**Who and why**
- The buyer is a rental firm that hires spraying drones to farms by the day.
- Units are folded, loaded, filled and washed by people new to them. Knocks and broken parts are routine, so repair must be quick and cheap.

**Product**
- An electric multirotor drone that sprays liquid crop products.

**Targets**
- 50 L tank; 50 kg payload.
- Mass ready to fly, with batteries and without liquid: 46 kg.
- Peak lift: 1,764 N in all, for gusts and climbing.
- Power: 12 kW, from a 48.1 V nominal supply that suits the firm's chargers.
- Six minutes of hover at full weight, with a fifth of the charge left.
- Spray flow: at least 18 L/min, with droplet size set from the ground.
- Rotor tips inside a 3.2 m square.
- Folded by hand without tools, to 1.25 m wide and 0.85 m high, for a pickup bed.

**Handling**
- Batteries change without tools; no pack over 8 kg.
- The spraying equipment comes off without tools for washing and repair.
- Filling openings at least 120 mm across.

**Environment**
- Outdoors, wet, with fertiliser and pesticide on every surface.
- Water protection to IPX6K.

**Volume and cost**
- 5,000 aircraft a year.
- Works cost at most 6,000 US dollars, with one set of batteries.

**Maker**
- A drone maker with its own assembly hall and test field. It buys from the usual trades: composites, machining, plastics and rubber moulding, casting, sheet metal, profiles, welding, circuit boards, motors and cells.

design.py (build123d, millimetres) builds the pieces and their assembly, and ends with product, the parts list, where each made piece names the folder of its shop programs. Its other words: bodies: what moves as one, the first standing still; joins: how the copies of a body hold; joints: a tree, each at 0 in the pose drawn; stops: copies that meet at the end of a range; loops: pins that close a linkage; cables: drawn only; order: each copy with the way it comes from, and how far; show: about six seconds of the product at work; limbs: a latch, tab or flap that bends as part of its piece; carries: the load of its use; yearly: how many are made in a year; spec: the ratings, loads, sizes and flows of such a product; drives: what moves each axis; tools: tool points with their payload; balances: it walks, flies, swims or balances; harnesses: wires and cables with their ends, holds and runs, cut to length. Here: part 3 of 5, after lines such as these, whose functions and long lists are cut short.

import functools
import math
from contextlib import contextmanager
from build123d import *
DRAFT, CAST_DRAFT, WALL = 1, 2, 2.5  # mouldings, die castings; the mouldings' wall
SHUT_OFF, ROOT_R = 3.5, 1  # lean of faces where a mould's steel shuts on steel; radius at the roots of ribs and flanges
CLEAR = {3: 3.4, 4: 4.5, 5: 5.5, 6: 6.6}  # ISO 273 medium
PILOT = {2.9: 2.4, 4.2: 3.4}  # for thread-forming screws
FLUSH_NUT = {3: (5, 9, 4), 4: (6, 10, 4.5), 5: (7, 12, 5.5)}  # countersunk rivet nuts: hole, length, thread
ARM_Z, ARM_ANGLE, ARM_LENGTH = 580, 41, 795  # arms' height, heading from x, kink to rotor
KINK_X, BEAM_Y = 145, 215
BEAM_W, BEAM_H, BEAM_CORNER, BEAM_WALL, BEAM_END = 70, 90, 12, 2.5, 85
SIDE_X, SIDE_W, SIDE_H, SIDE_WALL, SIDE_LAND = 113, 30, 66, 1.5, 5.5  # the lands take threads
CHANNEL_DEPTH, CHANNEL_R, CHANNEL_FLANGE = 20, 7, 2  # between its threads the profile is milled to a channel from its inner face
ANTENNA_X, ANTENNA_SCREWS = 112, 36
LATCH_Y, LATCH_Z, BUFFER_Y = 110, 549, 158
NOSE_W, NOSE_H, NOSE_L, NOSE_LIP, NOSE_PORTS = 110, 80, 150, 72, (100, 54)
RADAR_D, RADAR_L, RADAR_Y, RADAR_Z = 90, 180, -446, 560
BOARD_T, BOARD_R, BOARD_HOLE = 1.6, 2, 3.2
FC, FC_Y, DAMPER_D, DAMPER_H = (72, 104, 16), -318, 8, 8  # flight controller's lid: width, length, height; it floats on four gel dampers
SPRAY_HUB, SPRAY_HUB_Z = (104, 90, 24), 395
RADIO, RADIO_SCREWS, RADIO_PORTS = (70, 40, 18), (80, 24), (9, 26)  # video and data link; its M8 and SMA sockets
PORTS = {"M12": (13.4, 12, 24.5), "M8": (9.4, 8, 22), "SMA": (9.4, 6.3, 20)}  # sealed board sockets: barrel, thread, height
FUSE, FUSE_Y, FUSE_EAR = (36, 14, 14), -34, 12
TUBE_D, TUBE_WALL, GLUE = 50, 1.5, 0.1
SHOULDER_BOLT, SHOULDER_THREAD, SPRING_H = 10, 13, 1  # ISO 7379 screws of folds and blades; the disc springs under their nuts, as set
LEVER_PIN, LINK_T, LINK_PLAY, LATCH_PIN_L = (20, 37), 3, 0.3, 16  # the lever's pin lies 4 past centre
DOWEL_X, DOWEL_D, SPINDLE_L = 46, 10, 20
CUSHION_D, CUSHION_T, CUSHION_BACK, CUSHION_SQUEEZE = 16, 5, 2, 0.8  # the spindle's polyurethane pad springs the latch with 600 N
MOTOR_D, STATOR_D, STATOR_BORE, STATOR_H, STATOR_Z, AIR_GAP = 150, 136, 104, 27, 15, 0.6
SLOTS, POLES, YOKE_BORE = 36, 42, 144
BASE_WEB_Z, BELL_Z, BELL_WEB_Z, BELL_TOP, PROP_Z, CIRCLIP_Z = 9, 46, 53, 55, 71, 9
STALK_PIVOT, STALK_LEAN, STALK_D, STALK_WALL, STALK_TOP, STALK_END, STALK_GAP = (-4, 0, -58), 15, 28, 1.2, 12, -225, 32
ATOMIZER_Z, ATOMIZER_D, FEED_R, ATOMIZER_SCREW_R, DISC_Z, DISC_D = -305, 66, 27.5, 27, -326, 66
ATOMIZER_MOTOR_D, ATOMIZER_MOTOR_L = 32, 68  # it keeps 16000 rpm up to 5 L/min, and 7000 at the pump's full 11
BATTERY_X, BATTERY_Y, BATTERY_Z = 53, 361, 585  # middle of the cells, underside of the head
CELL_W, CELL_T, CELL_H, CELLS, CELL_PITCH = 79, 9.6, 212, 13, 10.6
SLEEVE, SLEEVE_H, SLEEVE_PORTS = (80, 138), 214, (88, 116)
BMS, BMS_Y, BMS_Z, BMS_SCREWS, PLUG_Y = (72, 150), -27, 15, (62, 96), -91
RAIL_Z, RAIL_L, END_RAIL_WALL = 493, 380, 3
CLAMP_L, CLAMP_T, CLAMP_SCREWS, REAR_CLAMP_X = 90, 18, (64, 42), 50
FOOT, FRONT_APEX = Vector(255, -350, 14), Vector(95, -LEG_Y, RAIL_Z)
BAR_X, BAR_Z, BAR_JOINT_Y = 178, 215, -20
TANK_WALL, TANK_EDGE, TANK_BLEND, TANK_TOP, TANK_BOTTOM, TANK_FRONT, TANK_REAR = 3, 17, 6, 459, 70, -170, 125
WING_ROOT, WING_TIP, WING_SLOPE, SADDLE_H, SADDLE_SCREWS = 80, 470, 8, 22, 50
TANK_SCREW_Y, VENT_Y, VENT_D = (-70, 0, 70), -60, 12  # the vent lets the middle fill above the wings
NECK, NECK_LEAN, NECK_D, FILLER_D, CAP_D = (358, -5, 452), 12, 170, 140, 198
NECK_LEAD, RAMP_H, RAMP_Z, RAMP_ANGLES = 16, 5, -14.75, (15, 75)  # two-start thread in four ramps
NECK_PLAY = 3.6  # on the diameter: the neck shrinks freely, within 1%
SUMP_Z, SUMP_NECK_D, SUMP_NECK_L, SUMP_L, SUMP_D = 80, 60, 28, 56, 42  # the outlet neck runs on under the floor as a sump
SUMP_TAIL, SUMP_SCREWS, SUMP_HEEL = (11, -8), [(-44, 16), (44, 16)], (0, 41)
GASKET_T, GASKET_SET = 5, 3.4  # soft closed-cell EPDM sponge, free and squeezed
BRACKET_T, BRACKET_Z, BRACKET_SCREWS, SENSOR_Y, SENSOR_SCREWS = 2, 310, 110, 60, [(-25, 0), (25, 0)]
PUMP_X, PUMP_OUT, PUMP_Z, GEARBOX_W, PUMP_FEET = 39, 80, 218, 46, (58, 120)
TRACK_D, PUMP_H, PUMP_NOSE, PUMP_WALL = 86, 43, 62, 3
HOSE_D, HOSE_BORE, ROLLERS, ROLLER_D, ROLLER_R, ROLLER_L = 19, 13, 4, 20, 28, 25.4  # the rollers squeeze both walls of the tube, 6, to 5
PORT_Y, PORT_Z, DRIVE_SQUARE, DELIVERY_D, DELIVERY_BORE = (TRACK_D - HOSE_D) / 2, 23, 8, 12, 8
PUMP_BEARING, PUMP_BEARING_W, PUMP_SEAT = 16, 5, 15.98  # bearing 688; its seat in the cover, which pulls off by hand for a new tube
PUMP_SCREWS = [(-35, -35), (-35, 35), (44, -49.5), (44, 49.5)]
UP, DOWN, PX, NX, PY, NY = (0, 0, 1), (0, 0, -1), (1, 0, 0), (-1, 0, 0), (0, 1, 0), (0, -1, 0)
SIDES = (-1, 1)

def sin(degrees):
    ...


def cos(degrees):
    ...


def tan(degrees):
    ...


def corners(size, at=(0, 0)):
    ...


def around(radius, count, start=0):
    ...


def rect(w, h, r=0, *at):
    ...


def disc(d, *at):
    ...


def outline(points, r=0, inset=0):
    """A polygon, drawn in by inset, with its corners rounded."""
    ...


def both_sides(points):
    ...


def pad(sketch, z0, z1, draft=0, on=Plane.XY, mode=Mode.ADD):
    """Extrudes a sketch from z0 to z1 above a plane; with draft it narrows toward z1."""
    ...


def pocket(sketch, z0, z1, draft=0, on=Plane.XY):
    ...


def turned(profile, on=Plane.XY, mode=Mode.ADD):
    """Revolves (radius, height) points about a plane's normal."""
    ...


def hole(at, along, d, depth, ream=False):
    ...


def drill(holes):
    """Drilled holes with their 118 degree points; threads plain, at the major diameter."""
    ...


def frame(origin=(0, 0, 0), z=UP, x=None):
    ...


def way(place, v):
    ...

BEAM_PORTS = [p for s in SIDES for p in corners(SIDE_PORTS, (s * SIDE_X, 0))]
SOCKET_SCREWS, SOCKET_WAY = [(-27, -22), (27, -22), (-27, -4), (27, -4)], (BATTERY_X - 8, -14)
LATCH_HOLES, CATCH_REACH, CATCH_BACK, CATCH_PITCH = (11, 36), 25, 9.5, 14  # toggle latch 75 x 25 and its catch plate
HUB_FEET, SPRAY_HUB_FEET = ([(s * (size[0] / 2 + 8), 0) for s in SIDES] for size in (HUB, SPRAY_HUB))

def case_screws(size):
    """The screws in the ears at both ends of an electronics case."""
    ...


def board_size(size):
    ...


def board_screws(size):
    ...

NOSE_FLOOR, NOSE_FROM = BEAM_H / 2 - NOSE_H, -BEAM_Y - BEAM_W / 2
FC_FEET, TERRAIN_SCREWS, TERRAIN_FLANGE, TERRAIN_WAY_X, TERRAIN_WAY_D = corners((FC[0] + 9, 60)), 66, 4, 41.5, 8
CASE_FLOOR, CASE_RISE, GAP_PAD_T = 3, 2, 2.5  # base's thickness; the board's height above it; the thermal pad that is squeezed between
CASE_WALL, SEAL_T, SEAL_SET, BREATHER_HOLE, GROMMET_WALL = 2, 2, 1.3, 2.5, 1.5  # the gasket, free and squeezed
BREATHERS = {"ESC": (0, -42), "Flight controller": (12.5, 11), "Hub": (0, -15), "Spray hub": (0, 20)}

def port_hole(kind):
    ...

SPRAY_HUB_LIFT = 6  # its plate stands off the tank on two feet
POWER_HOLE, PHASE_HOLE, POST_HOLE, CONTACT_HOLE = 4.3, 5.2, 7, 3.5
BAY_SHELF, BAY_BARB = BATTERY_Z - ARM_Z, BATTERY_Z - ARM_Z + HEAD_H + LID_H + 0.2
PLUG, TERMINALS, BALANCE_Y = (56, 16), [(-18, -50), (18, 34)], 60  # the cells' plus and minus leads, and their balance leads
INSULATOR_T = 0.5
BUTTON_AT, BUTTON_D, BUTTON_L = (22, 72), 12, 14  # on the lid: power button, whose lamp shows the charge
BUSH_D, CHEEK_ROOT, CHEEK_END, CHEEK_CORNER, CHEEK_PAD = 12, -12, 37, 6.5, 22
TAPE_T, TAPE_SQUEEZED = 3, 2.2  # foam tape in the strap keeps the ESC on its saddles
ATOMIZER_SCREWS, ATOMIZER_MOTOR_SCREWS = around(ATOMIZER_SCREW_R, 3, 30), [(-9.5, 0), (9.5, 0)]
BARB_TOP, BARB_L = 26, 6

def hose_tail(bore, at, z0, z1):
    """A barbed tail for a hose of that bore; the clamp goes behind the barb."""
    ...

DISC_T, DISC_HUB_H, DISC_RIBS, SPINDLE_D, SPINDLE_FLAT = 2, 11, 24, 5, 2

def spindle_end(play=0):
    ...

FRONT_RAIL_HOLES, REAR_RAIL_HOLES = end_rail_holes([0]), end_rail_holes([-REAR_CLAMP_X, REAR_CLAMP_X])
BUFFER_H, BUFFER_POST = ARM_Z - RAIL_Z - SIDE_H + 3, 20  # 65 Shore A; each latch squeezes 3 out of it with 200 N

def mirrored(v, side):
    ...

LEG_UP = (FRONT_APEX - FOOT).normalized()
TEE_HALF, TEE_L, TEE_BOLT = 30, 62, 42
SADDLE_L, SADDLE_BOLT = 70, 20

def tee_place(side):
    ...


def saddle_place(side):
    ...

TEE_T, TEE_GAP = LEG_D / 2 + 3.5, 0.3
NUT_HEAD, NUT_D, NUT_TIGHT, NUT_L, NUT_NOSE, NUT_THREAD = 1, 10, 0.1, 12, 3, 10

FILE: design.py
REAR_WALL = Plane((0, TANK_REAR, 0), NX, PY)  # x to the right as seen from behind, y up


def neck_plane(side):
    return Plane(mirrored(NECK, side), PY, (side * sin(NECK_LEAN), 0, cos(NECK_LEAN)))


def wing_floor(x):
    return BAR_Z + (SADDLE_H + NUT_HEAD) / cos(WING_SLOPE) + (x - BAR_X) * tan(WING_SLOPE)


def tank_middle(inset):
    with BuildPart() as middle:
        pad(outline(both_sides([(75, TANK_BOTTOM), (102, 190), (146, TANK_TOP)]), 0, inset), -300, 300, on=Plane.XZ)
        pad(outline([(TANK_REAR, TANK_BOTTOM), (TANK_REAR, 600), (TANK_FRONT, 600), (TANK_FRONT, 230), (TANK_FRONT + 25, TANK_BOTTOM + 10)], 0, inset), -300, 300, on=Plane.YZ, mode=Mode.INTERSECT)
        fillet(middle.edges(), TANK_EDGE - inset)
    return middle.part


def tank_wing(inset):
    front = [(0, wing_floor(0)), (WING_TIP, wing_floor(WING_TIP)), (WING_TIP, 366), (230, 416), (0, 420)]
    plan = [(-50, -136), (330, -132), (520, -100), (520, 92), (310, 146), (-50, 150)]
    with BuildPart() as wing:
        pad(outline(front, 0, inset), -300, 300, on=Plane.XZ)
        pad(outline(plan, 0, inset), 0, 600, mode=Mode.INTERSECT)
        split(bisect_by=Plane.YZ.offset(WING_ROOT + inset))
        fillet(wing.edges(), TANK_EDGE - inset)
    return wing.part


def tank_sump(inset):
    r, top, edge = SUMP_NECK_D / 2 - inset, SUMP_NECK_L - inset, 3 - inset * 0.6
    with BuildPart() as sump:
        turned([(0, inset - SUMP_L - 24), (r, inset - SUMP_L - 24), (r, top - edge), (r - edge, top), (0, top)])
        fillet(sump.edges().group_by(Axis.Z)[0], 24 - inset)
    return sump.part


RAMPS = [(turn, NECK_LEAD * (turn % 180) / 360) for turn in range(0, 360, 90)]


def neck_ramp():
    r, (start, end) = NECK_D / 2, RAMP_ANGLES
    section = outline([(r - 0.5, -0.2), (r + RAMP_H, 1), (r + RAMP_H, 2.8), (r - 0.5, 4)])
    with BuildPart() as ramp:
        sweep(Plane.XZ * section, Edge.make_helix(NECK_LEAD, NECK_LEAD * (end - start) / 360, r), is_frenet=True)
        for angle, s in ((0, 1), (end - start, -1)):  # both ends run out into the neck
            split(bisect_by=Plane(around(r - 0.2, 1, angle)[0], z_dir=around(-1, 1, angle - s * 12)[0]))
    return Pos(0, 0, RAMP_Z) * Rot(0, 0, start) * ramp.part


@functools.cache
def tank_body(inset=0):
    """The tank's skin; with inset, the room inside it."""
    with BuildPart() as body:
        add(tank_middle(inset))
        add([tank_wing(inset), tank_wing(inset).mirror(Plane.YZ)])
        fillet(body.edges(Select.NEW), TANK_BLEND + inset)
        for s in SIDES:
            r = NECK_D / 2 - inset
            turned([(0, -100), (r, -100), (r, -3 - inset * 0.4), (r - 3 + inset * 0.6, -inset), (0, -inset)], neck_plane(s))
            fillet(body.edges(Select.NEW), TANK_BLEND + inset)
        add(Plane((0, TANK_REAR, SUMP_Z), UP, PY).location * tank_sump(inset))
        fillet(body.edges(Select.NEW), TANK_BLEND + inset)
        if not inset:
            add([neck_plane(s).location * Pos(0, 0, rise) * Rot(0, 0, turn) * neck_ramp() for s in SIDES for turn, rise in RAMPS])
    return body.part


def on_rear_wall(places):
    return [REAR_WALL.location * Pos(x, y, 0) for x, y in places]


TOP_NUTS = [Pos(s * SIDE_X, y, TANK_TOP) for s in SIDES for y in TANK_SCREW_Y]
SADDLE_NUTS = [saddle_place(s) * frame((0, j * SADDLE_SCREWS / 2, SADDLE_H + NUT_HEAD), DOWN) for s in SIDES for j in SIDES]
PUMP_NUTS = on_rear_wall([p for s in SIDES for p in corners(PUMP_FEET, (s * PUMP_X, PUMP_Z))])
HUB_NUTS = on_rear_wall([(x, SPRAY_HUB_Z + y) for x, y in SPRAY_HUB_FEET])
BRACKET_NUTS = on_rear_wall([(s * BRACKET_SCREWS / 2, BRACKET_Z) for s in SIDES])
SENSOR_NUTS = [Pos(x, SENSOR_Y + y, TANK_TOP) for x, y in SENSOR_SCREWS]
SUMP_NUTS = on_rear_wall([(x, SUMP_Z + y) for x, y in SUMP_SCREWS])
TANK_NUTS = [*TOP_NUTS, *SADDLE_NUTS, *PUMP_NUTS, *HUB_NUTS, *BRACKET_NUTS, *SUMP_NUTS, *SENSOR_NUTS]
SENSOR_D = 16
TANK_HOLES = [hole((0, SENSOR_Y, TANK_TOP), DOWN, SENSOR_D, 6), hole((0, VENT_Y, TANK_TOP), DOWN, VENT_D, 6)]


def insert_cover():
    """The wall round an insert's socket."""
    r, tip = NUT_D / 2 + TANK_WALL, 0.2 - NUT_L - TANK_WALL
    with BuildPart() as dome:
        turned([(0, -1), (r + 1.2, -1), (r + 1.2, -TANK_WALL), (r, -TANK_WALL - 1.2), (r, tip), (0, tip)])
        fillet(dome.edges().group_by(Axis.Z)[0], TANK_WALL + NUT_NOSE)
    return dome.part


def make_tank():
    dome, insert = insert_cover(), insert_blank()
    with BuildPart() as tank:
        add(tank_body())
        add(tank_body(TANK_WALL), mode=Mode.SUBTRACT)
        add([place * dome for place in TANK_NUTS])
        add([place * insert for place in TANK_NUTS], mode=Mode.SUBTRACT)
        for s in SIDES:
            pocket(disc(FILLER_D), 1, -8, on=neck_plane(s))
        pocket(disc(SUMP_D, (0, SUMP_Z)), SUMP_NECK_L - 8, SUMP_NECK_L + 1, on=REAR_WALL)
        drill(TANK_HOLES)
    return tank.part


CAP_SKIRT, BASKET_D, BASKET_RIM = 20, FILLER_D + 7, 3.1
CAP_BORE, LUG_W, LUG_ANGLE, CAP_GRIPS = NECK_D + 2 * RAMP_H + NECK_PLAY, 16, 30, 16

def cap_lug(turn, grow=0):
    """It runs under one of the neck's ramps."""
    return (disc(CAP_BORE + 0.4 + 2 * grow) - disc(NECK_D + NECK_PLAY - 2 * grow)) & Rot(0, 0, LUG_ANGLE + turn) * rect(20, LUG_W + 2 * grow, 0, (NECK_D / 2, 0))


def open_over_lugs():
    """Core-outs beyond the gasket"""
    for turn, rise in RAMPS:
        with BuildPart() as opening:
            pad(cap_lug(turn, (CAP_SKIRT - rise) * tan(SHUT_OFF) + 0.1), WALL, WALL - CAP_SKIRT + rise, SHUT_OFF)
            pad(disc(CAP_BORE + 0.8), WALL, -CAP_SKIRT, DRAFT, mode=Mode.INTERSECT)
        add(opening.part, mode=Mode.SUBTRACT)


def make_filler_cap():
    """Its sealing face lies on z = 0 and its skirt hangs below."""
    with BuildPart() as cap:
        pad(disc(CAP_BORE + 6), -CAP_SKIRT, WALL, DRAFT)
        for k in range(CAP_GRIPS):
            pad(Rot(0, 0, 360 * k / CAP_GRIPS) * rect((CAP_D - CAP_BORE) / 2 - 1, 2.6, 1, ((CAP_D + CAP_BORE) / 4 + 0.5, 0)), -CAP_SKIRT, 0, DRAFT)
        pad(disc(CAP_D + 1), -CAP_SKIRT, WALL - CAP_SKIRT, DRAFT)
        pocket(disc(CAP_BORE), -CAP_SKIRT, 0, DRAFT)
        pad(disc(BASKET_D + 5) - disc(BASKET_D + 1.6), 0, -2.6)  # the gasket is stretched over this ring
        for turn, rise in RAMPS:
            pad(cap_lug(turn), rise - CAP_SKIRT, WALL - CAP_SKIRT + rise)
        open_over_lugs()
        pocket(disc(VENT_D), 0, WALL)
    return cap.part


SUMP_BARB_L, SUMP_CAP_L, SUMP_TAILS = 26, SUMP_NECK_L + GASKET_SET, both_sides([SUMP_TAIL])


def make_outlet_cap():
    """Its two feet and its heel limit the gasket's squeeze."""
    lobes = [Rot(0, 0, math.degrees(math.atan2(y, x))) * Pos(math.hypot(x, y), 0) for x, y in SUMP_SCREWS]
    with BuildPart() as cap:
        pad(disc(SUMP_NECK_D + 8), -CAP_SKIRT, WALL, DRAFT)
        pad(disc(SUMP_NECK_D + 15) + [lobe * rect(30, 22, 7, (-7, 0)) for lobe in lobes] + rect(14, 16, 5, SUMP_HEEL), -CAP_SKIRT, 3 - CAP_SKIRT, DRAFT)
        for lobe in lobes:
            pad(lobe * rect(16, 2.4, 1, (-8, -7.5), (-8, 7.5)), -CAP_SKIRT, -6, DRAFT)
        pad(disc(11, *SUMP_SCREWS), -CAP_SKIRT, NUT_HEAD - SUMP_CAP_L, DRAFT)
        pad(rect(8, 3, 1, SUMP_HEEL), -CAP_SKIRT, -SUMP_CAP_L, DRAFT)
        pocket(disc(SUMP_NECK_D + 2), -CAP_SKIRT, 0, 0.5)
        pad(disc(SUMP_D + 1.5) - disc(SUMP_D - 2), 0, -2.9)  # it carries the gasket and keeps the strainer in
        pocket(disc(CLEAR[5] + 0.7, *SUMP_SCREWS), NUT_HEAD - SUMP_CAP_L, 3 - CAP_SKIRT, 0.5)
        for at in SUMP_TAILS:
            hose_tail(HOSE_BORE, at, WALL, SUMP_BARB_L)
        pocket(disc(10, *SUMP_TAILS), 0, SUMP_BARB_L, 0.5)
    return cap.part


def filler_gasket_blank():
    """It seals on the neck itself, outside the basket's rim."""
    return disc(NECK_D) - disc(BASKET_D + 3)


def outlet_gasket_blank():
    return disc(SUMP_NECK_D) - disc(SUMP_D)


def make_filler_gasket():
    with BuildPart() as gasket:
        pad(filler_gasket_blank(), 0, GASKET_T)
    return gasket.part


def make_outlet_gasket():
    with BuildPart() as gasket:
        pad(outlet_gasket_blank(), 0, GASKET_T)
    return gasket.part


BASKET_H = 50


def make_strainer_basket():
    with BuildPart() as basket:
        pad(disc(BASKET_D), 0, BASKET_RIM, DRAFT)
        pad(disc(FILLER_D - 1), 0, -BASKET_H, 6)
        pocket(disc(FILLER_D - 3.6), BASKET_RIM, 1.5 - BASKET_H, 6)
        for k in range(-6, 7):
            pocket(rect(2, 2 * math.sqrt(56 ** 2 - (8 * k) ** 2), 0, (8 * k, 0)), -BASKET_H, 1.5 - BASKET_H)
    return basket.part


def bracket_blank():
    return outline(both_sides([(30, -20), (68, -9), (68, 12)]), 3) - disc(CLEAR[5], *[(s * BRACKET_SCREWS / 2, 0) for s in SIDES]) - rect(3, 7, 1.2, *[(x, -6) for x in (-33, -17, 17, 33)])


def make_lead_bracket():
    with BuildPart() as bracket:
        pad(bracket_blank(), 0, BRACKET_T)
    return bracket.part


# ---------------------------------------------------------------- pump: z along the shaft, ports toward +x
HEAD_SCREWS, NECK_OF_FITTING = around(17, 3, 180), 15


def pump_plan(grow):
    r = TRACK_D / 2 + grow
    return disc(2 * r) + rect(PUMP_NOSE + grow, 2 * r, 0, ((PUMP_NOSE + grow) / 2, 0))


def port_notch(y, grow=0):
    r, rise = NECK_OF_FITTING / 2 + 0.1 + grow, PUMP_H + 1 - PORT_Z
    flanks = both_sides([(r * cos(SHUT_OFF), -r * sin(SHUT_OFF)), (r / cos(SHUT_OFF) + rise * tan(SHUT_OFF), rise)])
    with BuildSketch() as notch:
        with BuildLine():
            Polyline(*flanks)
            ThreePointArc(flanks[-1], (0, -r), flanks[0])
        make_face()
    return Pos(y, PORT_Z) * notch.sketch


def make_pump_head():
    flare = (PUMP_H - PORT_Z) * tan(0.5)
    with BuildPart() as track:
        pad(pump_plan(flare), PUMP_H, PUMP_WALL, 0.5)
        fillet(track.edges().group_by(Axis.Z)[0] + track.edges().filter_by_position(Axis.Z, PUMP_WALL + 1, PUMP_H - 1).group_by(Axis.X)[-1], PUMP_WALL / 2)
    with BuildPart() as head:
        pad(pump_plan(PUMP_WALL + flare), PUMP_H, 0, 0.5)
        pad(disc(9, *PUMP_SCREWS), PUMP_H, PUMP_H - 12, DRAFT)
        add(track.part, mode=Mode.SUBTRACT)
        for s in SIDES:
            pocket(port_notch(s * PORT_Y), PUMP_NOSE - 2, PUMP_NOSE + 6, on=Plane.YZ)
        pocket(disc(PILOT[2.9], *PUMP_SCREWS), PUMP_H, PUMP_H - 9, 0.5)
        pocket(disc(CLEAR[4], *HEAD_SCREWS) + disc(20.2), PUMP_WALL, 0)
    return head.part


def make_pump_cover(raw=False):
    with BuildPart() as tongue:  # it fills a port's notch, and traps the fitting
        pad(rect(2.6, 2 * NECK_OF_FITTING, 0, (PUMP_NOSE + 1.5, 0)), 0, PORT_Z + NECK_OF_FITTING / 2 + 0.1 - PUMP_H, DRAFT)
        pad(Pos(0, -PUMP_H) * port_notch(0, -0.3), PUMP_NOSE, PUMP_NOSE + PUMP_WALL, on=Plane.YZ, mode=Mode.INTERSECT)
    with BuildPart() as lid:
        pad(pump_plan(PUMP_WALL), 0, WALL, DRAFT)
        pad(disc(9, *PUMP_SCREWS), 0, WALL, DRAFT)
        pad(disc(21), WALL, 8.5, DRAFT)
        for k in range(6):
            pad(Rot(0, 0, 60 * k) * rect(32, 1.8, 0, (25, 0)), WALL, 5.5, DRAFT)
        add([Pos(0, s * PORT_Y) * tongue.part for s in SIDES])
        pocket(disc(PUMP_SEAT - 0.5 * raw), 0, PUMP_BEARING_W)
        pocket(disc(13), PUMP_BEARING_W, PUMP_BEARING_W + 1.2)
        pocket(disc(CLEAR[3], *PUMP_SCREWS), 0, WALL)
    return lid.part


CARRIER_Z, CARRIER_T, ROLLER_PIN, ROLLER_BUSH, ROLLER_BORE = 6, 4, 6, 8, 7.95


def make_roller_carrier():
    """One of two like halves, hub to hub on the square drive."""
    with BuildPart() as carrier:
        pad(disc(2 * ROLLER_R + 13), CARRIER_T, 0, DRAFT)
        pad(disc(16), CARRIER_T, PORT_Z - CARRIER_Z, DRAFT)
        pocket(rect(DRIVE_SQUARE + 0.4, DRIVE_SQUARE + 0.4), 0, PORT_Z - CARRIER_Z, 0.5)
        pocket(disc(ROLLER_PIN - 0.04, *around(ROLLER_R, ROLLERS, 45)), 0.9, CARRIER_T)  # blind, so that the pins are trapped
    return carrier.part


def make_pump_roller():
    half = ROLLER_L / 2
    with BuildPart() as roller:
        pad(disc(ROLLER_D), -half, half)
        chamfer(roller.edges().group_by(Axis.Z)[-1], 0.5)
        pocket(disc(ROLLER_BORE), -half, half)
    return roller.part


FITTING_IN, FITTING_OUT, HOSE_END_L = 16, 24, 19
STEM_D, STEM_BORE, STEM_L, STEM_GRIP, COUPLING_D, COUPLING_L = 12, 8.4, 28, 20, 21, 34  # stem for a 12 mm push-in coupling, ISO 14743


def hose_fitting(tail, bore):
    """Two collars straddle the pump's wall at z = 0; the pump's tube goes on below, and tail is the outline above."""
    neck, collar, inner, top = NECK_OF_FITTING / 2, HOSE_D / 2 - 0.4, HOSE_BORE / 2, tail[-1][1]
    with BuildPart() as fitting:
        turned([(0, -FITTING_IN), (inner - 0.3, -FITTING_IN), (inner + 0.7, -FITTING_IN + 5), (inner + 0.25, -FITTING_IN + 5.5), (inner + 0.25, -4.2), (collar, -3.9), (collar, -2.5), (collar - 0.6, -1.8), (neck, -1.7),
                (neck, 1.7), (collar, 1.9), (collar, 3.9), *tail, (0, top)])
        turned([(0, -FITTING_IN), (inner - 1.4, -FITTING_IN), (inner - 1.6, 0), (bore / 2, 2), (bore / 2 + 0.3, top), (0, top)], mode=Mode.SUBTRACT)
    return fitting.part


def make_inlet_fitting():
    r = HOSE_BORE / 2
    return hose_fitting([(r + 0.25, 4.4), (r + 0.25, FITTING_OUT - BARB_L - 0.5), (r + 0.7, FITTING_OUT - BARB_L), (r - 0.2, FITTING_OUT)], HOSE_BORE - 3.2)


def make_outlet_fitting():
    r = STEM_D / 2
    return hose_fitting([(r, 4.4), (r, STEM_L - 1), (r - 0.5, STEM_L)], STEM_BORE)


# ---------------------------------------------------------------- bought parts
CAP_HEAD = {3: (5.5, 3, 2.5), 4: (7, 4, 3), 5: (8.5, 5, 4), 6: (10, 6, 5)}  # ISO 4762: across, high, key
BUTTON_HEAD = {3: (5.7, 1.65, 2), 4: (7.6, 2.2, 2.5)}  # ISO 7380
PAN_HEAD = {2.9: (5.5, 2.4, 2), 4.2: (8, 3.5, 3)}
LOCK_NUT = {4: (7, 3.2, 5), 5: (8, 4.7, 6.2), 6: (10, 5.2, 7), 8: (13, 6.8, 9.2)}  # ISO 10511: flats, hexagon, all


def hexagon(flats):
    return outline(around(flats / 2 / cos(30), 6))


def make_screw(kind, size, length):
    across, high, key = {"cap": CAP_HEAD, "button": BUTTON_HEAD, "tapping": PAN_HEAD}[kind][size]
    r, edge = size / 2, 0.1 * high if kind == "cap" else 0.6 * high
    tip = [(0.1 * size, -length), (r, 0.8 * size - length)] if kind == "tapping" else [(0.76 * r, -length), (r, 0.12 * size - length)]
    with BuildPart() as screw:
        turned([(0, -length), *tip, (r, 0), (across / 2, 0), (across / 2, high - edge), (across / 2 - edge, high), (0, high)])
        pocket(hexagon(key), high, 0.45 * high)
    return screw.part


def make_countersunk_screw():
    with BuildPart() as screw:
        turned([(0, -13), (0.4, -13), (2.1, -9.6), (2.1, -2.5), (4.2, -0.4), (4.2, 0), (0, 0)])
        pocket(hexagon(2.5), 0, -1.8)
    return screw.part


def make_lock_nut(size):
    flats, high, top = LOCK_NUT[size]
    with BuildPart() as nut:
        pad(hexagon(flats), 0, high)
        pad(disc(0.94 * flats), high, top, 18)
        pocket(disc(size), 0, top)
    return nut.part


def make_shoulder_screw(shoulder):
    r, tip = SHOULDER_BOLT / 2 - 0.02, -shoulder - SHOULDER_THREAD
    with BuildPart() as screw:
        turned([(0, tip), (3.2, tip), (4, tip + 0.8), (4, -shoulder), (r, -shoulder), (r, 0), (8, 0), (8, 6.4), (7.4, 7), (0, 7)])
        pocket(hexagon(5), 7, 3)
    return screw.part


def make_ring(bore, outside, length):
    with BuildPart() as ring:
        pad(disc(outside) - disc(bore), 0, length)
    return ring.part


def make_pin(d, length):
    with BuildPart() as pin:
        pad(disc(d), 0, length)
        chamfer(pin.edges().filter_by(GeomType.CIRCLE), 0.4)
    return pin.part


def make_flanged_bush():
    with BuildPart() as bush:
        turned([(5.02, -1), (9, -1), (9, 0), (BUSH_D / 2, 0), (BUSH_D / 2, 7.5), (BUSH_D / 2 - 0.3, 8), (5.02, 8)])
    return bush.part


def make_cross_dowel():
    with BuildPart() as barrel:
        add(make_pin(DOWEL_D, LATCH_PIN_L))
        pocket(disc(6, (0, LATCH_PIN_L / 2)), -DOWEL_D, DOWEL_D, on=Plane.YZ)
        pocket(rect(2 * DOWEL_D, 1.5), LATCH_PIN_L, LATCH_PIN_L - 1.5)
    return barrel.part


def make_latch_spindle():
    back, end = CUSHION_T + CUSHION_BACK, CUSHION_T + CUSHION_BACK + SPINDLE_L
    with BuildPart() as spindle:
        turned([(0, CUSHION_T), (CUSHION_D / 2, CUSHION_T), (CUSHION_D / 2, back), (3, back), (3, end - 0.6), (2.4, end), (0, end)])
        pocket(hexagon(3), end, end - 3.5)
    return spindle.part


def make_latch_pad():
    with BuildPart() as cushion:
        pad(disc(CUSHION_D), 0, CUSHION_T)
    return cushion.part


def make_circlip(groove, outside):
    with BuildPart() as clip:
        pad(disc(outside, (0.3, 0)) + rect(4, 0.4 * outside, 1, (0.2 - outside / 2, 0)), 0, 1)
        pocket(disc(groove) + rect(outside, 1.5, 0, (-outside / 2, 0)), 0, 1)
    return clip.part


def make_hose_clamp(bore, band):
    with BuildPart() as clamp:
        pad(disc(bore + 1.2) + rect(2.6, 3, 0, (0, bore / 2 + 1)) + rect(6, 1.6, 0.7, (0, bore / 2 + 2.4)) - disc(bore), 0, band)
    return clamp.part


COUPLING_END = COUPLING_L + HOSE_END_L + 2


def make_hose_coupling():
    r = COUPLING_D / 2
    with BuildPart() as coupling:
        turned([(0, 0), (r, 0), (r, 2), (r - 3, 2), (r - 3, 4), (r, 4), (r, COUPLING_L - 3), (r - 3, COUPLING_L), (0, COUPLING_L)])
        hose_tail(DELIVERY_BORE, (0, 0), COUPLING_L, COUPLING_END)
        pocket(disc(STEM_D), 0, STEM_GRIP)
        pocket(disc(6.5), 0, COUPLING_END)
    return coupling.part


# Rivet nuts are drawn without the collar that setting folds, disc springs as flat rings of their set height, and the pump's tube unpinched
def make_flush_nut(size):
    d, length, threaded = FLUSH_NUT[size]
    r, neck = d / 2, size / 2 + 0.3
    with BuildPart() as nut:
        turned([(size / 2, -length), (r - 0.4, -length), (r, 0.4 - length), (r, -0.5), (r + 0.5, 0), (neck, 0), (neck, threaded - length), (size / 2, threaded - length)])
    return nut.part


def insert_blank(d=NUT_D):
    with BuildPart() as blank:
        pad(disc(d), -NUT_L, NUT_HEAD)
        fillet(blank.edges().group_by(Axis.Z)[0], NUT_NOSE)
    return blank.part


def make_tank_insert():
    with BuildPart() as insert:
        add(insert_blank(NUT_D + NUT_TIGHT))
        pocket(disc(5), NUT_HEAD, -NUT_THREAD)
    return insert.part


def make_grommet(d, panel, wall):
    r = d / 2
    with BuildPart() as grommet:
        turned([(r - wall, -panel - 1.5), (r + 1, -panel - 1.5), (r + 1.5, -panel), (r, -panel), (r, 0), (r + 2.5, 0), (r + 2, 1.5), (r - wall, 1.5)])
    return grommet.part


def make_board_socket(barrel, thread, height):
    with BuildPart() as socket:
        turned([(0, 0), (barrel / 2, 0), (barrel / 2, 15.5), (thread / 2, 16.5), (thread / 2, height), (0, height)])
        pocket(disc(thread - 2), height, 16.5)
    return socket.part


def make_breather():
    with BuildPart() as patch:
        pad(disc(8), 0, 0.3)
    return patch.part


DAMPER_THREAD = 4


def make_damper():
    with BuildPart() as damper:
        pad(disc(DAMPER_D), 0, DAMPER_H)
        pad(disc(3), 0, -DAMPER_THREAD)
        pocket(disc(3), DAMPER_H, DAMPER_H - DAMPER_THREAD)
    return damper.part


TERMINAL_L = 7


def make_terminal_screw():
    with BuildPart() as screw:
        add(Pos(0, 0, 1) * make_screw("cap", 5, TERMINAL_L + 1))
        pad(disc(11), 0, 1)
    return screw.part


def make_fuse_holder():
    with BuildPart() as holder:
        pad(rect(*FUSE[:2], 3), 0, FUSE[2])
        pad(rect(10, FUSE_EAR + 5, 3, (0, FUSE_EAR / 2 + 2.5)) - disc(CLEAR[3], (0, FUSE_EAR)), 0, CASE_FLOOR)
    return holder.part


RADIO_STUB = 7


def make_radio():
    w, l, h = RADIO
    with BuildPart() as radio:
        pad(rect(RADIO_SCREWS[0] + 8, l, 3) - disc(CLEAR[3], *corners(RADIO_SCREWS)), 0, 3)
        pad(rect(w, l, 3), 0, h)
        for x, kind in zip(RADIO_PORTS, ("M8", "SMA")):
            pad(disc(PORTS[kind][1], (-x, h / 2), (x, h / 2)), 0, l / 2 + RADIO_STUB, on=Plane.XZ)
    return radio.part


def make_power_button():
    r = BUTTON_D / 2
    with BuildPart() as button:
        turned([(0, -BUTTON_L), (r - 0.5, -BUTTON_L), (r - 0.5, -WALL - 4), (r + 0.3, -WALL), (r, -WALL), (r, 0), (r + 2, 0), (r + 1.5, 1.5), (r - 1.5, 1.5), (r - 1.5, 2.5), (0, 3)])
    return button.part


WINDING_OUT = 4


def make_stator():
    root, tip, top = STATOR_BORE / 2 + 4, STATOR_D / 2, STATOR_Z + STATOR_H
    with BuildPart() as stator:
        pad(disc(STATOR_D) - disc(STATOR_BORE) - [Rot(0, 0, 360 * (k + 0.5) / SLOTS) * rect(4, 2, 0, (tip, 0)) for k in range(SLOTS)], STATOR_Z, top)
        with PolarLocations(0, SLOTS):  # coils
            pad(rect(tip - root - 3, 9, 0, ((tip + root) / 2 - 0.5, 0)), STATOR_Z - WINDING_OUT, top + WINDING_OUT)
    return stator.part


def make_magnet_ring():
    inside, back = STATOR_D / 2 + AIR_GAP, YOKE_BORE / 2 + 0.5
    with BuildPart() as ring:
        pad(disc(MOTOR_D) - disc(YOKE_BORE), STATOR_Z - 3, BELL_Z)
        with PolarLocations(0, POLES):
            pad(rect(back - inside, 8.6, 0, ((back + inside) / 2, 0)), STATOR_Z, STATOR_Z + STATOR_H)
    return ring.part


def make_atomizer_motor():
    with BuildPart() as motor:
        pad(disc(ATOMIZER_MOTOR_D), 0, ATOMIZER_MOTOR_L)
        pocket(disc(SPINDLE_D + 0.04), 0, 30)
        pocket(disc(3, *ATOMIZER_MOTOR_SCREWS), 0, 5)
    return motor.part


SPINDLE_END = DISC_Z - ATOMIZER_Z + 2


def make_atomizer_shaft():
    with BuildPart() as shaft:
        pad(disc(SPINDLE_D), SPINDLE_END + 10, 30)
        pad(spindle_end(), SPINDLE_END, SPINDLE_END + 10)
        pocket(disc(3), SPINDLE_END, SPINDLE_END + 8)
    return shaft.part


# The gear motor's foot lies on z = 0, its motor points along y and its shaft along x, either way.
GEAR_AXIS, GEAR_MOTOR_Z, GEAR_MOTOR_TOP = PUMP_OUT - NUT_HEAD, 56, 104
GEARBOX_THREADS = [(y, GEAR_AXIS + x) for x, y in HEAD_SCREWS]


def make_pump_motor():
    upright = Plane((0, 0, GEAR_MOTOR_Z), PX, PY)
    with BuildPart() as unit:
        pad(rect(PUMP_FEET[0] + 15, PUMP_FEET[1] + 15, 7), 0, 4)
        pad(rect(62, GEAR_AXIS + 28, 12, (0, GEAR_AXIS / 2 + 15)), -GEARBOX_W / 2, GEARBOX_W / 2, on=Plane.YZ)
        turned([(0, 20), (22, 20), (22, 42), (20.5, 44), (20.5, 84), (22, 84), (22, 94), (19, 98), (7, 98), (6, GEAR_MOTOR_TOP), (0, GEAR_MOTOR_TOP)], upright)
        pocket(disc(CLEAR[5], *corners(PUMP_FEET)), 0, 4)
        pocket(disc(12.04, (0, GEAR_AXIS)) + disc(4, *GEARBOX_THREADS), -GEARBOX_W, GEARBOX_W, on=Plane.YZ)
        pocket(disc(28.4, (0, GEAR_AXIS)), -6.05, 6.05, on=Plane.YZ)
    return unit.part


def make_pump_shaft():
    with BuildPart() as shaft:
        pad(disc(12), -GEARBOX_W, CARRIER_Z)
        pad(disc(28), -GEARBOX_W / 2 - 6, 6 - GEARBOX_W / 2)  # worm wheel
        pad(rect(DRIVE_SQUARE, DRIVE_SQUARE, 0.5), CARRIER_Z, 2 * PORT_Z - CARRIER_Z - 0.3)
        pad(disc(7.9), PORT_Z, PUMP_H)
        pad(disc(8), PUMP_H, PUMP_H + PUMP_BEARING_W)
    return shaft.part


def make_pump_tube():
    end = PUMP_NOSE + PUMP_WALL / 2 - 4.3
    with BuildPart() as hose:
        with BuildLine() as path:
            Line((end, -PORT_Y), (0, -PORT_Y))
            ThreePointArc((0, -PORT_Y), (-PORT_Y, 0), (0, PORT_Y))
            Line((0, PORT_Y), (end, PORT_Y))
        sweep(Plane.YZ.offset(end) * (disc(HOSE_D, (-PORT_Y, 0)) - disc(HOSE_BORE, (-PORT_Y, 0))), path.wire())
    return hose.part


SUCTION_FROM = Vector(SUMP_TAIL[0], TANK_REAR + SUMP_NECK_L + 8, SUMP_Z + SUMP_TAIL[1])
SUCTION_TO = Vector(PUMP_X + GEARBOX_W / 2 + PORT_Z, TANK_REAR + PUMP_OUT + PUMP_NOSE + PUMP_WALL / 2 + 4.5, PUMP_Z - PORT_Y)


def make_suction_hose():
    """It leaves the sump along x and comes back to the pump's lower port."""
    step = SUCTION_TO - SUCTION_FROM
    span, turn = math.hypot(step.X, step.Z), step.Y + 21
    with BuildPart() as hose:
        with BuildLine() as path:
            Line((0, 0), (turn, 0))
            ThreePointArc((turn, 0), (turn + span / 2, span / 2), (turn, span))
            Line((turn, span), (step.Y, span))
        sweep(Plane.YZ * (disc(HOSE_D - 1) - disc(HOSE_BORE)), path.wire())
    return hose.part


def make_outlet_strainer():
    with BuildPart() as strainer:
        turned([(0, -45), (17, -45), (20, 0), (23, 0), (23, 0.3), (19.4, 0.3), (16.5, -44.5), (0, -44.5)])
        for k in range(4):
            pocket(Rot(0, 0, 45 * k) * rect(50, 7), -40, -5)
    return strainer.part


def make_vent_valve():
    with BuildPart() as vent:
        turned([(0, -WALL - 3), (VENT_D / 2 - 1, -WALL - 3), (VENT_D / 2 + 0.6, -WALL), (VENT_D / 2, -WALL), (VENT_D / 2, 0), (20, 0), (19, 6), (12, 9), (0, 9)])
        pocket(disc(4), -WALL - 3, 4)
        pocket(disc(3, (0, 2.5)), -25, 25, on=Plane.YZ)
    return vent.part


SENSOR_H = 14


def make_level_sensor():
    reach = TANK_TOP - TANK_BOTTOM - 25
    with BuildPart() as sensor:
        turned([(0, -reach), (4, -reach), (4, -14), (SENSOR_D / 2, -10), (SENSOR_D / 2, 0), (18, 0), (18, SENSOR_H - 3), (15, SENSOR_H), (0, SENSOR_H)])
        pad(rect(64, 16, 7) - disc(CLEAR[5], *SENSOR_SCREWS), NUT_HEAD, NUT_HEAD + 3)
    return sensor.part


def make_antenna(d, height):
    with BuildPart() as antenna:
        pad(rect(d + 4, ANTENNA_SCREWS + 8, 6), 0, 3)
        turned([(0, 3), (d / 2 + 1, 3), (d / 2 + 1, 14), (d / 2, 15), (d / 2 - 0.5, height - 2), (d / 2 - 2.5, height), (0, height)])
        pocket(disc(CLEAR[3], (0, ANTENNA_SCREWS / 2), (0, -ANTENNA_SCREWS / 2)), 0, 3)
    return antenna.part


RADAR_BACK = NOSE_FROM - NOSE_L - RADAR_Y  # from the radome's axis
RADAR_THREADS = [(RADAR_BACK + 8, ARM_Z + z - RADAR_Z) for z in (-15, 12)]


def make_radar():
    """Radome across the nose; the pod at its end holds the forward camera, a lamp and the downward camera."""
    half, top = RADAR_L / 2, ARM_Z + BEAM_H / 2 - RADAR_Z - 0.5
    pod = outline([(RADAR_BACK - 2, 38), (-38, 38), (-48, 10), (-44, -42), (-18, -64), (14, -64), (RADAR_BACK - 2, -30)], 8)
    with BuildPart() as unit:
        turned([(0, 20 - half), (RADAR_D / 2, 20 - half), (RADAR_D / 2, half + 12), (RADAR_D / 2 - 3, half + 18), (RADAR_D / 2 - 9, half + 20), (0, half + 20)], Plane.YZ)
        pad(pod, -half - 18, 21 - half, on=Plane.YZ)
        pad(rect(56, 2, 0, *[(0, 9 * k) for k in range(-3, 4)]), -half - 18, -half - 23, on=Plane.YZ)  # fins
        pad(outline([(RADAR_BACK, -16), (RADAR_BACK, top), (-20, top), (-32, 25), (0, -16)], 2), -NOSE_W / 2 + 2, NOSE_W / 2 - 2, on=Plane.YZ)
        pad(rect(17, 44, 0, (RADAR_BACK + 7.5, ARM_Z - RADAR_Z)), -NOSE_W / 2 + 2.05, NOSE_W / 2 - 2.05, on=Plane.YZ)  # tongue in the nose frame
        for at, out in (((-42, 22), (-28, 10)), ((-45.5, -18), (-52, -4)), ((-2, -63.5), (0, -1))):
            turned([(0, -2), (10, -2), (9.5, 4), (7, 4), (6, 2), (0, 3.5)], Plane((1 - half, *at), PX, (0, *out)))
        for s in SIDES:
            pocket(disc(4, *RADAR_THREADS), s * NOSE_W / 2, s * (NOSE_W / 2 - 16), on=Plane.YZ)
    return unit.part


def make_terrain_radar():
    with BuildPart() as unit:
        pad(rect(16, TERRAIN_SCREWS + 12, 5), 0, -TERRAIN_FLANGE)
        pad(rect(62, 54, 9), 0, -22, 6)
        pocket(disc(CLEAR[4], (0, TERRAIN_SCREWS / 2), (0, -TERRAIN_SCREWS / 2)), 0, -TERRAIN_FLANGE)
    return unit.part


BALANCE_NETS = [*[f"CELL{k}" for k in range(CELLS + 1)], "NTC", "GND"]
BUTTON_NETS = ["FEED", "PRESSED", "RED", "GREEN", "GND"]


def make_foam_tape():
    with BuildPart() as tape:
        pad((disc(TUBE_D) - disc(TUBE_D, (0, TAPE_T))) & rect(25, TUBE_D, 0, (0, -TUBE_D / 2)), -20, 20, on=Plane.YZ)
    return tape.part


def make_cell_stack():
    with BuildPart() as stack:
        pad(rect(CELL_W, CELL_T, 2, *[(0, CELL_PITCH * (k - CELLS // 2)) for k in range(CELLS)]), -SLEEVE_H, CELL_H - SLEEVE_H)
        pad(rect(CELL_W - 16, SLEEVE[1] - 0.9), -SLEEVE_H, -INSULATOR_T)  # foam between and over the cells
        pad(disc(POST_HOLE - 0.2, *TERMINALS), -INSULATOR_T, BMS_Z + BOARD_T + 2)  # flexible leads, soldered through the board once it is screwed down
    return stack.part


def make_cell_wrap():
    w, l = SLEEVE
    with BuildPart() as wrap:
        pad(rect(w - 0.2, l - 0.2, 2) - rect(w - 0.8, l - 0.8, 1.7), -SLEEVE_H, 0)
    return wrap.part


CONTACTS = [(7 * k, 0) for k in (-2.5, -1.5, -0.5, 0.5, 1.5, 2.5)]
BMS_POSTS, BMS_CONTACTS = [(x, y - BMS_Y) for x, y in TERMINALS], [(x, PLUG_Y - BMS_Y) for x, _ in CONTACTS]


def make_battery_plug():
    with BuildPart() as plug:
        pad(rect(*PLUG, 1), 0, BMS_Z)
        pocket(rect(2.1, 10.4, 0, *CONTACTS), 0, 13)
    return plug.part


def make_battery_socket():
    """Its back lies on the crossbeam, y = 0; its blades float, and stand up past the level z = 0 of the batteries' heads."""
    reach = BATTERY_Y + PLUG_Y - BEAM_Y - BEAM_W / 2
    with BuildPart() as socket:
        pad(rect(62, 4, 0, (0, 2)), -0.5, -36)
        pad(rect(44, reach + 12, 3, (0, reach / 2 + 6)), -0.5, -36)
        pad(Pos(0, reach) * rect(2, 10, 0, *CONTACTS), -0.5, 10)
        pad(Pos(0, reach) * rect(2, 10, 0, *CONTACTS), 10, 12, 22)
        pocket(disc(CLEAR[4], *[(x, z - BAY_SHELF) for x, z in SOCKET_SCREWS]), 0, -4, on=Plane.XZ)
    return socket.part


# Toggle latch 75 x 25, shut: back on z = 0, bail toward +x.
TOGGLE_PIVOT, TOGGLE_BAIL, TOGGLE_T, TOGGLE_H, TOGGLE_WINDOW = (0, 8.4), (-7, 6), 1.2, 15, -26


def make_toggle_base():
    with BuildPart() as base:
        pad(rect(47, 14.3, 2, (-18.5, 0)), 0, TOGGLE_T)
        for s in SIDES:
            pad(disc(10, TOGGLE_PIVOT) + rect(10, TOGGLE_PIVOT[1], 0, (0, TOGGLE_PIVOT[1] / 2)), s * 7.15, s * (7.15 - TOGGLE_T), on=Plane.XZ)
        pad(disc(3, TOGGLE_PIVOT), -9, 9, on=Plane.XZ)
        pocket(disc(4.3, *[(-x, 0) for x in LATCH_HOLES]), 0, TOGGLE_T)
    return base.part


def make_toggle_lever():
    with BuildPart() as lever:
        pad(outline([(5, 4), (6, 12), (2, TOGGLE_H), (-40, TOGGLE_H), (-47, 17.4), (-47, 16.2), (-40, 13.8), (-33, 12.5), (-10, 3), (0, 2)]), -8.5, 8.5, on=Plane.XZ)
        pocket(rect(100, 17 - 2 * TOGGLE_T), 0, TOGGLE_H - TOGGLE_T)
        pocket(rect(12, 17 - 2 * TOGGLE_T, 0, (4, 0)) + disc(9, *[(-x, 0) for x in LATCH_HOLES]) + rect(7, 7, 0, (TOGGLE_WINDOW + 3.5, 0)), 10, TOGGLE_H + 1)
        pocket(disc(3.1, TOGGLE_PIVOT, TOGGLE_BAIL), -9, 9, on=Plane.XZ)
    return lever.part


def make_toggle_safety():
    """A leaf on the base; it springs through the lever's window and hooks over its edge."""
    x, z, t = TOGGLE_WINDOW + 0.25, TOGGLE_H + 0.1, 0.3
    with BuildPart() as leaf:
        pad(outline([(x, TOGGLE_T), (x, z), (x - 1.5, z), (x - 1.5, z + 0.5), (x + 1.5, z + 5.5), (x + 1.8, z + 5.3), (x - 1.2, z + t), (x + t, z + t), (x + t, TOGGLE_T)]), -3, 3, on=Plane.XZ)
    return leaf.part


def make_toggle_bail():
    x, z = TOGGLE_BAIL
    with BuildPart() as bail:
        with BuildLine() as path:
            FilletPolyline(*[(a, b, z) for a, b in ((x, -7.4), (x, -11.5), (CATCH_REACH + 1.5, -11.5), (CATCH_REACH + 1.5, 11.5), (x, 11.5), (x, 7.4))], radius=2.5)
        sweep(Plane.XZ.offset(7.4) * disc(3, TOGGLE_BAIL), path.wire())
    return bail.part


def make_catch_plate():
    with BuildPart() as plate:
        pad(rect(15, 25, 2, (7.5, 0)), 0, TOGGLE_T)
        pad(outline([(5, 0), (5, TOGGLE_T), (3, 4.4), (0, 4.4), (0, 7.6), (3, 7.6), (3, 8.8), (-TOGGLE_T, 8.8), (-TOGGLE_T, 0)]), -6.25, 6.25, on=Plane.XZ)
        pocket(disc(4.3, *[(CATCH_BACK, s * CATCH_PITCH / 2) for s in SIDES]), 0, TOGGLE_T)
    return plate.part


# ---------------------------------------------------------------- assembly, in its order
PLACES, BODIES, STEPS, JOINS, JOINTS, DRIVES, STOPS, LIMBS, LOOPS, TETHERS, SCREWS = {}, {"frame": []}, [[]], [], [], [], [], [], [], [], {}


def fit(piece, places, comes=None, travel=40, body="frame", **more):
    """One step: copies of a piece go to their places, coming from a way given in the piece's own axes."""
    names, steps = [], {}
    for place in places if isinstance(places, list) else [places]:
        PLACES.setdefault(piece, []).append(place)
        names.append(f"{piece}-{len(PLACES[piece])}")
        steps.setdefault(tuple(round(v, 6) + 0 for v in way(place, comes)) if comes else None, []).append(names[-1])
    BODIES.setdefault(body, []).extend(names)
    STEPS[-1].extend({"put": put, **({"from": start, "travel": travel} if start else {}), **more} for start, put in steps.items())
    return names if isinstance(places, list) else names[0]


def with_it(piece, place, body="frame"):
    """A further part of the unit that was fitted last."""
    name = fit(piece, place, body=body)
    STEPS[-1].pop()
    STEPS[-1][-1]["put"].append(name)
    return name


@contextmanager
def built_aside(name, comes=None, travel=60, **more):
    STEPS.append([])
    yield
    steps = STEPS.pop()
    STEPS[-1] += [{"group": name, "steps": steps}, {"put": ["@" + name], **({"from": tuple(comes), "travel": travel} if comes else {}), **more}]


def screws(size, length, seats, body="frame", kind="cap", travel=0):
    """Each seat is the face under a head, with z pointing out of the work."""
    name = f"Tapping screw {size}x{length}" if kind == "tapping" else f"{kind.capitalize()} screw M{size}x{length}, nylon patch"
    SCREWS[name] = (kind, size, length)
    return fit(name, seats, UP, travel or length + 4, body)


def seats(place, points, z=0, out=UP):
    return [place * frame((x, y, z), out) for x, y in points]


def mouths(place, holes, under=0):
    """Seats at the mouths of holes, over a piece of that thickness."""
    return [place * frame(Vector(h["at"]) - Vector(h["along"]) * under, -Vector(h["along"])) for h in holes]


def join(how, first, *others):
    JOINS.extend([first, other, how] for other in others)


def joint(name, on, place, axis=UP, kind="hinge", **more):
    """The joint and the body that it moves share a name."""
    JOINTS.append({"name": name, "type": kind, "on": on, "moves": name, "at": tuple(place.position), "axis": tuple(way(place, axis)), **more})


HAND = {1: "left", -1: "right"}  # as the aircraft flies
HERE = Location()

def fit_tank_and_legs():
    tank = fit("Tank", HERE)
    join("press", tank, *fit("Tank insert", TANK_NUTS, UP, 15))
    fit("Level sensor", Pos(0, SENSOR_Y, TANK_TOP), UP, 390)
    screws(5, 10, [p * Pos(0, 0, NUT_HEAD + 3) for p in SENSOR_NUTS])
    join("snap", tank, fit("Vent valve", Pos(0, VENT_Y, TANK_TOP), UP, 12))
    fit("Lead bracket", REAR_WALL.location * Pos(0, BRACKET_Z, NUT_HEAD), UP, 10)
    screws(5, 10, [p * Pos(0, 0, NUT_HEAD + BRACKET_T) for p in BRACKET_NUTS])
    rails = [Pos(s * SIDE_X, 0, RAIL_Z) * Rot(0, 0, 90 * s) for s in SIDES]
    fit("Module rail", rails, UP)
    screws(5, 10, [p * Pos(0, 0, NUT_HEAD + CHANNEL_FLANGE) for p in TOP_NUTS], travel=80)
    ends = {s: Pos(0, s * RAIL_L / 2, RAIL_Z) * Rot(0, 0, 90 - 90 * s) for s in SIDES}
    for s, piece in ((-1, "Front rail"), (1, "Rear rail")):
        fit(piece, ends[s], PY)
        screws(5, 14, mouths(ends[s], FRONT_RAIL_HOLES[:len(BEAM_PORTS)]))
    fit("Lower tank mount", [saddle_place(s) for s in SIDES], DOWN)
    screws(5, 10, [p * Pos(0, 0, NUT_HEAD + 3) for p in SADDLE_NUTS])
    clamps = [ends[s] * Pos(x, END_RAIL_WALL + CLAMP_T, 0) for s, x in ((-1, 0), (1, -REAR_CLAMP_X), (1, REAR_CLAMP_X))]
    fit("Leg clamp", [p * frame(z=NY, x=PX) for p in clamps], DOWN)
    for s in SIDES:
        fit(f"{HAND[s].capitalize()} crossbar", Pos(s * BAR_X, 0, 0), NY)
        fit(f"{HAND[s].capitalize()} leg loop", HERE, PY, 60)
    legs = fit("Front legs", HERE, NY, 60)
    fit("Leg clamp", [p * frame(z=PY, x=PX) for p in clamps], UP)
    screws(5, 50, [seat for p in clamps for seat in seats(p * frame(z=PY, x=PX), corners(CLAMP_SCREWS), CLAMP_T)])
    fit("Lock nut M5", [seat for p in clamps for seat in seats(p * frame(z=NY, x=PX), corners(CLAMP_SCREWS), CLAMP_T + END_RAIL_WALL)], UP, 14)
    for s in SIDES:
        tee, saddle = tee_place(s), saddle_place(s) * frame(z=(0, -s, 0), x=PX)
        fit("Tee half", [tee, tee * Rot(0, 180, 0)], UP, 25)
        bolts, sleeve_bolts = [(0, 0), (0, TEE_BOLT)], [(j * SADDLE_BOLT, 0) for j in SIDES]
        screws(4, 45, [*seats(tee, bolts, -s * TEE_T, (0, 0, -s)), *seats(saddle, sleeve_bolts, 18)])
        fit("Lock nut M4", [*seats(tee, bolts, s * TEE_T, (0, 0, s)), *seats(saddle, sleeve_bolts, -18, DOWN)], UP, 12)
        up = mirrored(LEG_UP, s)
        join("glue", legs, fit("Foot", frame(mirrored(FOOT, s), up, Vector(s, 0, 0) - up * (s * up.X)), DOWN, 60))
    buffers = corners((2 * SIDE_X, 2 * BUFFER_Y))
    for seat in seats(HERE, buffers, RAIL_Z + SIDE_H / 2):
        join("press", fit("Module buffer", seat, UP), fit("Buffer post", seat, UP))
    screws(5, 30, seats(HERE, buffers, RAIL_Z + SIDE_H / 2 + BUFFER_POST))


def fit_hose_end(place, tail, body="frame"):
    """The stretch of a delivery hose that lies on a tail is a piece of its own"""
    hose = fit("Delivery hose end", place, UP, 22, body)
    join("press", hose, tail)
    join("clamp", fit("Small hose clamp", place * Pos(0, 0, 3), UP, 20, body), hose)


def fit_pump(side):
    name, foot = f"{HAND[side]} pump", REAR_WALL.location * Pos(-side * PUMP_X, PUMP_Z, NUT_HEAD)
    head = frame((side * (PUMP_X + GEARBOX_W / 2), TANK_REAR + PUMP_OUT, PUMP_Z), (side, 0, 0), PY)
    rollers = around(ROLLER_R, ROLLERS, 45)
    with built_aside(name, PY):
        drive = [fit("Pump gear motor", foot), with_it("Pump shaft", head, name)]
        fit("Pump head", head, UP, 55)
        screws(4, 10, seats(head, HEAD_SCREWS, PUMP_WALL), kind="button", travel=55)
        with built_aside(name + " rotor", (side, 0, 0), 50):
            low = fit("Roller carrier", head * Pos(0, 0, CARRIER_Z), body=name)
            pins = fit("Roller pin", seats(head, rollers, PORT_Z - 16), UP, 10, name)
            for k, middle in enumerate(seats(head, rollers, PORT_Z), 1):
                with built_aside(f"{name} roller {k}", (side, 0, 0), 35):
                    join("press", fit("Pump roller", middle, body=name), *fit("Roller bush", [middle * frame((0, 0, s * (ROLLER_L / 2 - 10.2)), (0, 0, s)) for s in SIDES], UP, 12, name))
            high = fit("Roller carrier", head * Pos(0, 0, 2 * PORT_Z - CARRIER_Z) * Rot(180, 0, 0), DOWN, 25, name)
        for carrier in (low, high):
            join("press", carrier, *pins)
        fit("Carrier spacer", head * Pos(0, 0, 2 * PORT_Z - CARRIER_Z), UP, 12, name)
        lid = head * Pos(0, 0, PUMP_H)
        race = fit("Pump bearing outer ring", lid, UP, 10)
        join("press", drive[1], with_it("Pump bearing inner ring", lid, name))
        with built_aside(name + " tube", (side, 0, 0), 40):
            hose = fit("Pump tube", head * Pos(0, 0, PORT_Z))
            for piece, up in (("Inlet fitting", -1), ("Outlet fitting", 1)):
                port = head * frame((PUMP_NOSE + PUMP_WALL / 2, side * up * PORT_Y, PORT_Z), PX, PY)
                join("clamp", fit("Hose clamp", port * Pos(0, 0, -11.5), UP, 12), hose)
                tail = fit(piece, port, UP, 20)
                join("press", hose, tail)
        union = port * Pos(0, 0, STEM_L - STEM_GRIP)
        coupling = fit("Hose coupling", union, UP, 25)
        join("press", coupling, tail)  # its grab ring and O-ring
        fit_hose_end(union * Pos(0, 0, COUPLING_END - HOSE_END_L), coupling)
        join("press", fit("Pump cover", lid, UP, 25), race)
        screws(2.9, 9.5, seats(lid, PUMP_SCREWS, WALL), kind="tapping")
    screws(5, 14, seats(foot, corners(PUMP_FEET), 4))
    joint(name, "frame", head * Pos(0, 0, PORT_Z), (0, 0, -side))
    DRIVES.append({"joint": name, "by": drive, "rated": 2, "peak": 4, "speed": 3600})


def fit_plumbing():
    mouth = REAR_WALL.location * Pos(0, SUMP_Z, SUMP_NECK_L)
    fit("Outlet strainer", mouth, UP, 50)
    cap = REAR_WALL.location * Pos(0, SUMP_Z, SUMP_CAP_L)
    with built_aside("outlet", PY, 25):
        join("press", fit("Outlet cap", cap), fit("Outlet gasket", cap * Pos(0, 0, -GASKET_T), DOWN))
    screws(5, 20, seats(cap, SUMP_SCREWS, 3 - CAP_SKIRT))
    for k, s in enumerate(SIDES):
        start, step = mirrored(SUCTION_FROM, s), mirrored(SUCTION_TO - SUCTION_FROM, s)
        with built_aside(f"{HAND[s]} suction hose", PY, 25):
            hose = fit("Suction hose", frame(start, Vector(PY).cross(step), PY))
            for clamp in fit("Hose clamp", [frame(end + (0, 3, 0), PY, PX) for end in (start, start + step)], DOWN, 12):
                join("clamp", clamp, hose)
        join("press", hose, "Outlet cap-1", f"Inlet fitting-{k + 1}")
    hub = REAR_WALL.location * Pos(0, SPRAY_HUB_Z, NUT_HEAD + SPRAY_HUB_LIFT)
    fit("Spray hub base", hub, UP)
    screws(5, 16, seats(hub, SPRAY_HUB_FEET, CASE_FLOOR))
    fit_case("Spray hub", SPRAY_HUB, hub, kind="tapping", gland=True)


def fit_case(name, size, base, body="frame", kind="cap", ports=(), gland=False):
    """The gasket, the board with its sockets, and the lid of an electronics case."""
    screw, up, case = (3, 6) if kind == "cap" else (2.9, 9.5), way(base, UP), f"{name} on {body}"
    board, lid = base * Pos(0, 0, CASE_FLOOR + CASE_RISE), base * Pos(0, 0, CASE_FLOOR + SEAL_SET)
    if ports:
        with built_aside(f"{name} board", up, 30):
            join("solder", fit(f"{name} board", board), *[fit(port.split()[0] + " socket", board * Pos(x, y, BOARD_T), UP, 10) for port, x, y in ports])
    else:
        fit(f"{name} board", board, UP, 30, body)
    screws(*screw, seats(board, board_screws(board_size(size)), BOARD_T), body, kind)
    with built_aside(case, up, 30):
        cover = fit(f"{name} lid", lid, body=body)
        if gland:
            join("glue", cover, fit("Cable gland", lid * frame((0, CASE_WALL - size[1] / 2, 0), NY, PX), NY, 20))  # bedded in sealant
        join("glue", cover, fit(f"{name} gasket", lid * Pos(0, 0, -SEAL_T), DOWN, 10, body), fit("Breather", lid * Pos(*BREATHERS[name], size[2]), UP, 15, body))  # self-adhesive
        for port, x, y in ports:
            join("snap", cover, fit(f"Socket grommet {port_hole(port):g}", lid * Pos(x, y, size[2]), UP, 15))
    screws(*screw, seats(lid, case_screws(size), WALL), body, kind)
    return cover


ARMS = {"front left": (1, -1), "front right": (-1, -1), "rear left": (1, 1), "rear right": (-1, 1)}
BLADE_HEADING = {"front left": 150, "front right": 149, "rear left": 20, "rear right": 12}


def arm_place(arm, fold_side=False):
    """x runs out along the arm from the crossbeam's kink; with fold_side, y points the way it folds."""
    sx, sy = ARMS[arm]
    return frame((sx * KINK_X, sy * BEAM_Y, ARM_Z), (0, 0, -sx * sy if fold_side else 1), (sx * cos(ARM_ANGLE), sy * sin(ARM_ANGLE), 0))


def tip_place(arm):
    return arm_place(arm) * Pos(ARM_LENGTH, 0, 0)


def stalk_place(arm):
    return tip_place(arm) * Pos(*STALK_PIVOT) * Rot(0, -STALK_LEAN, 0)
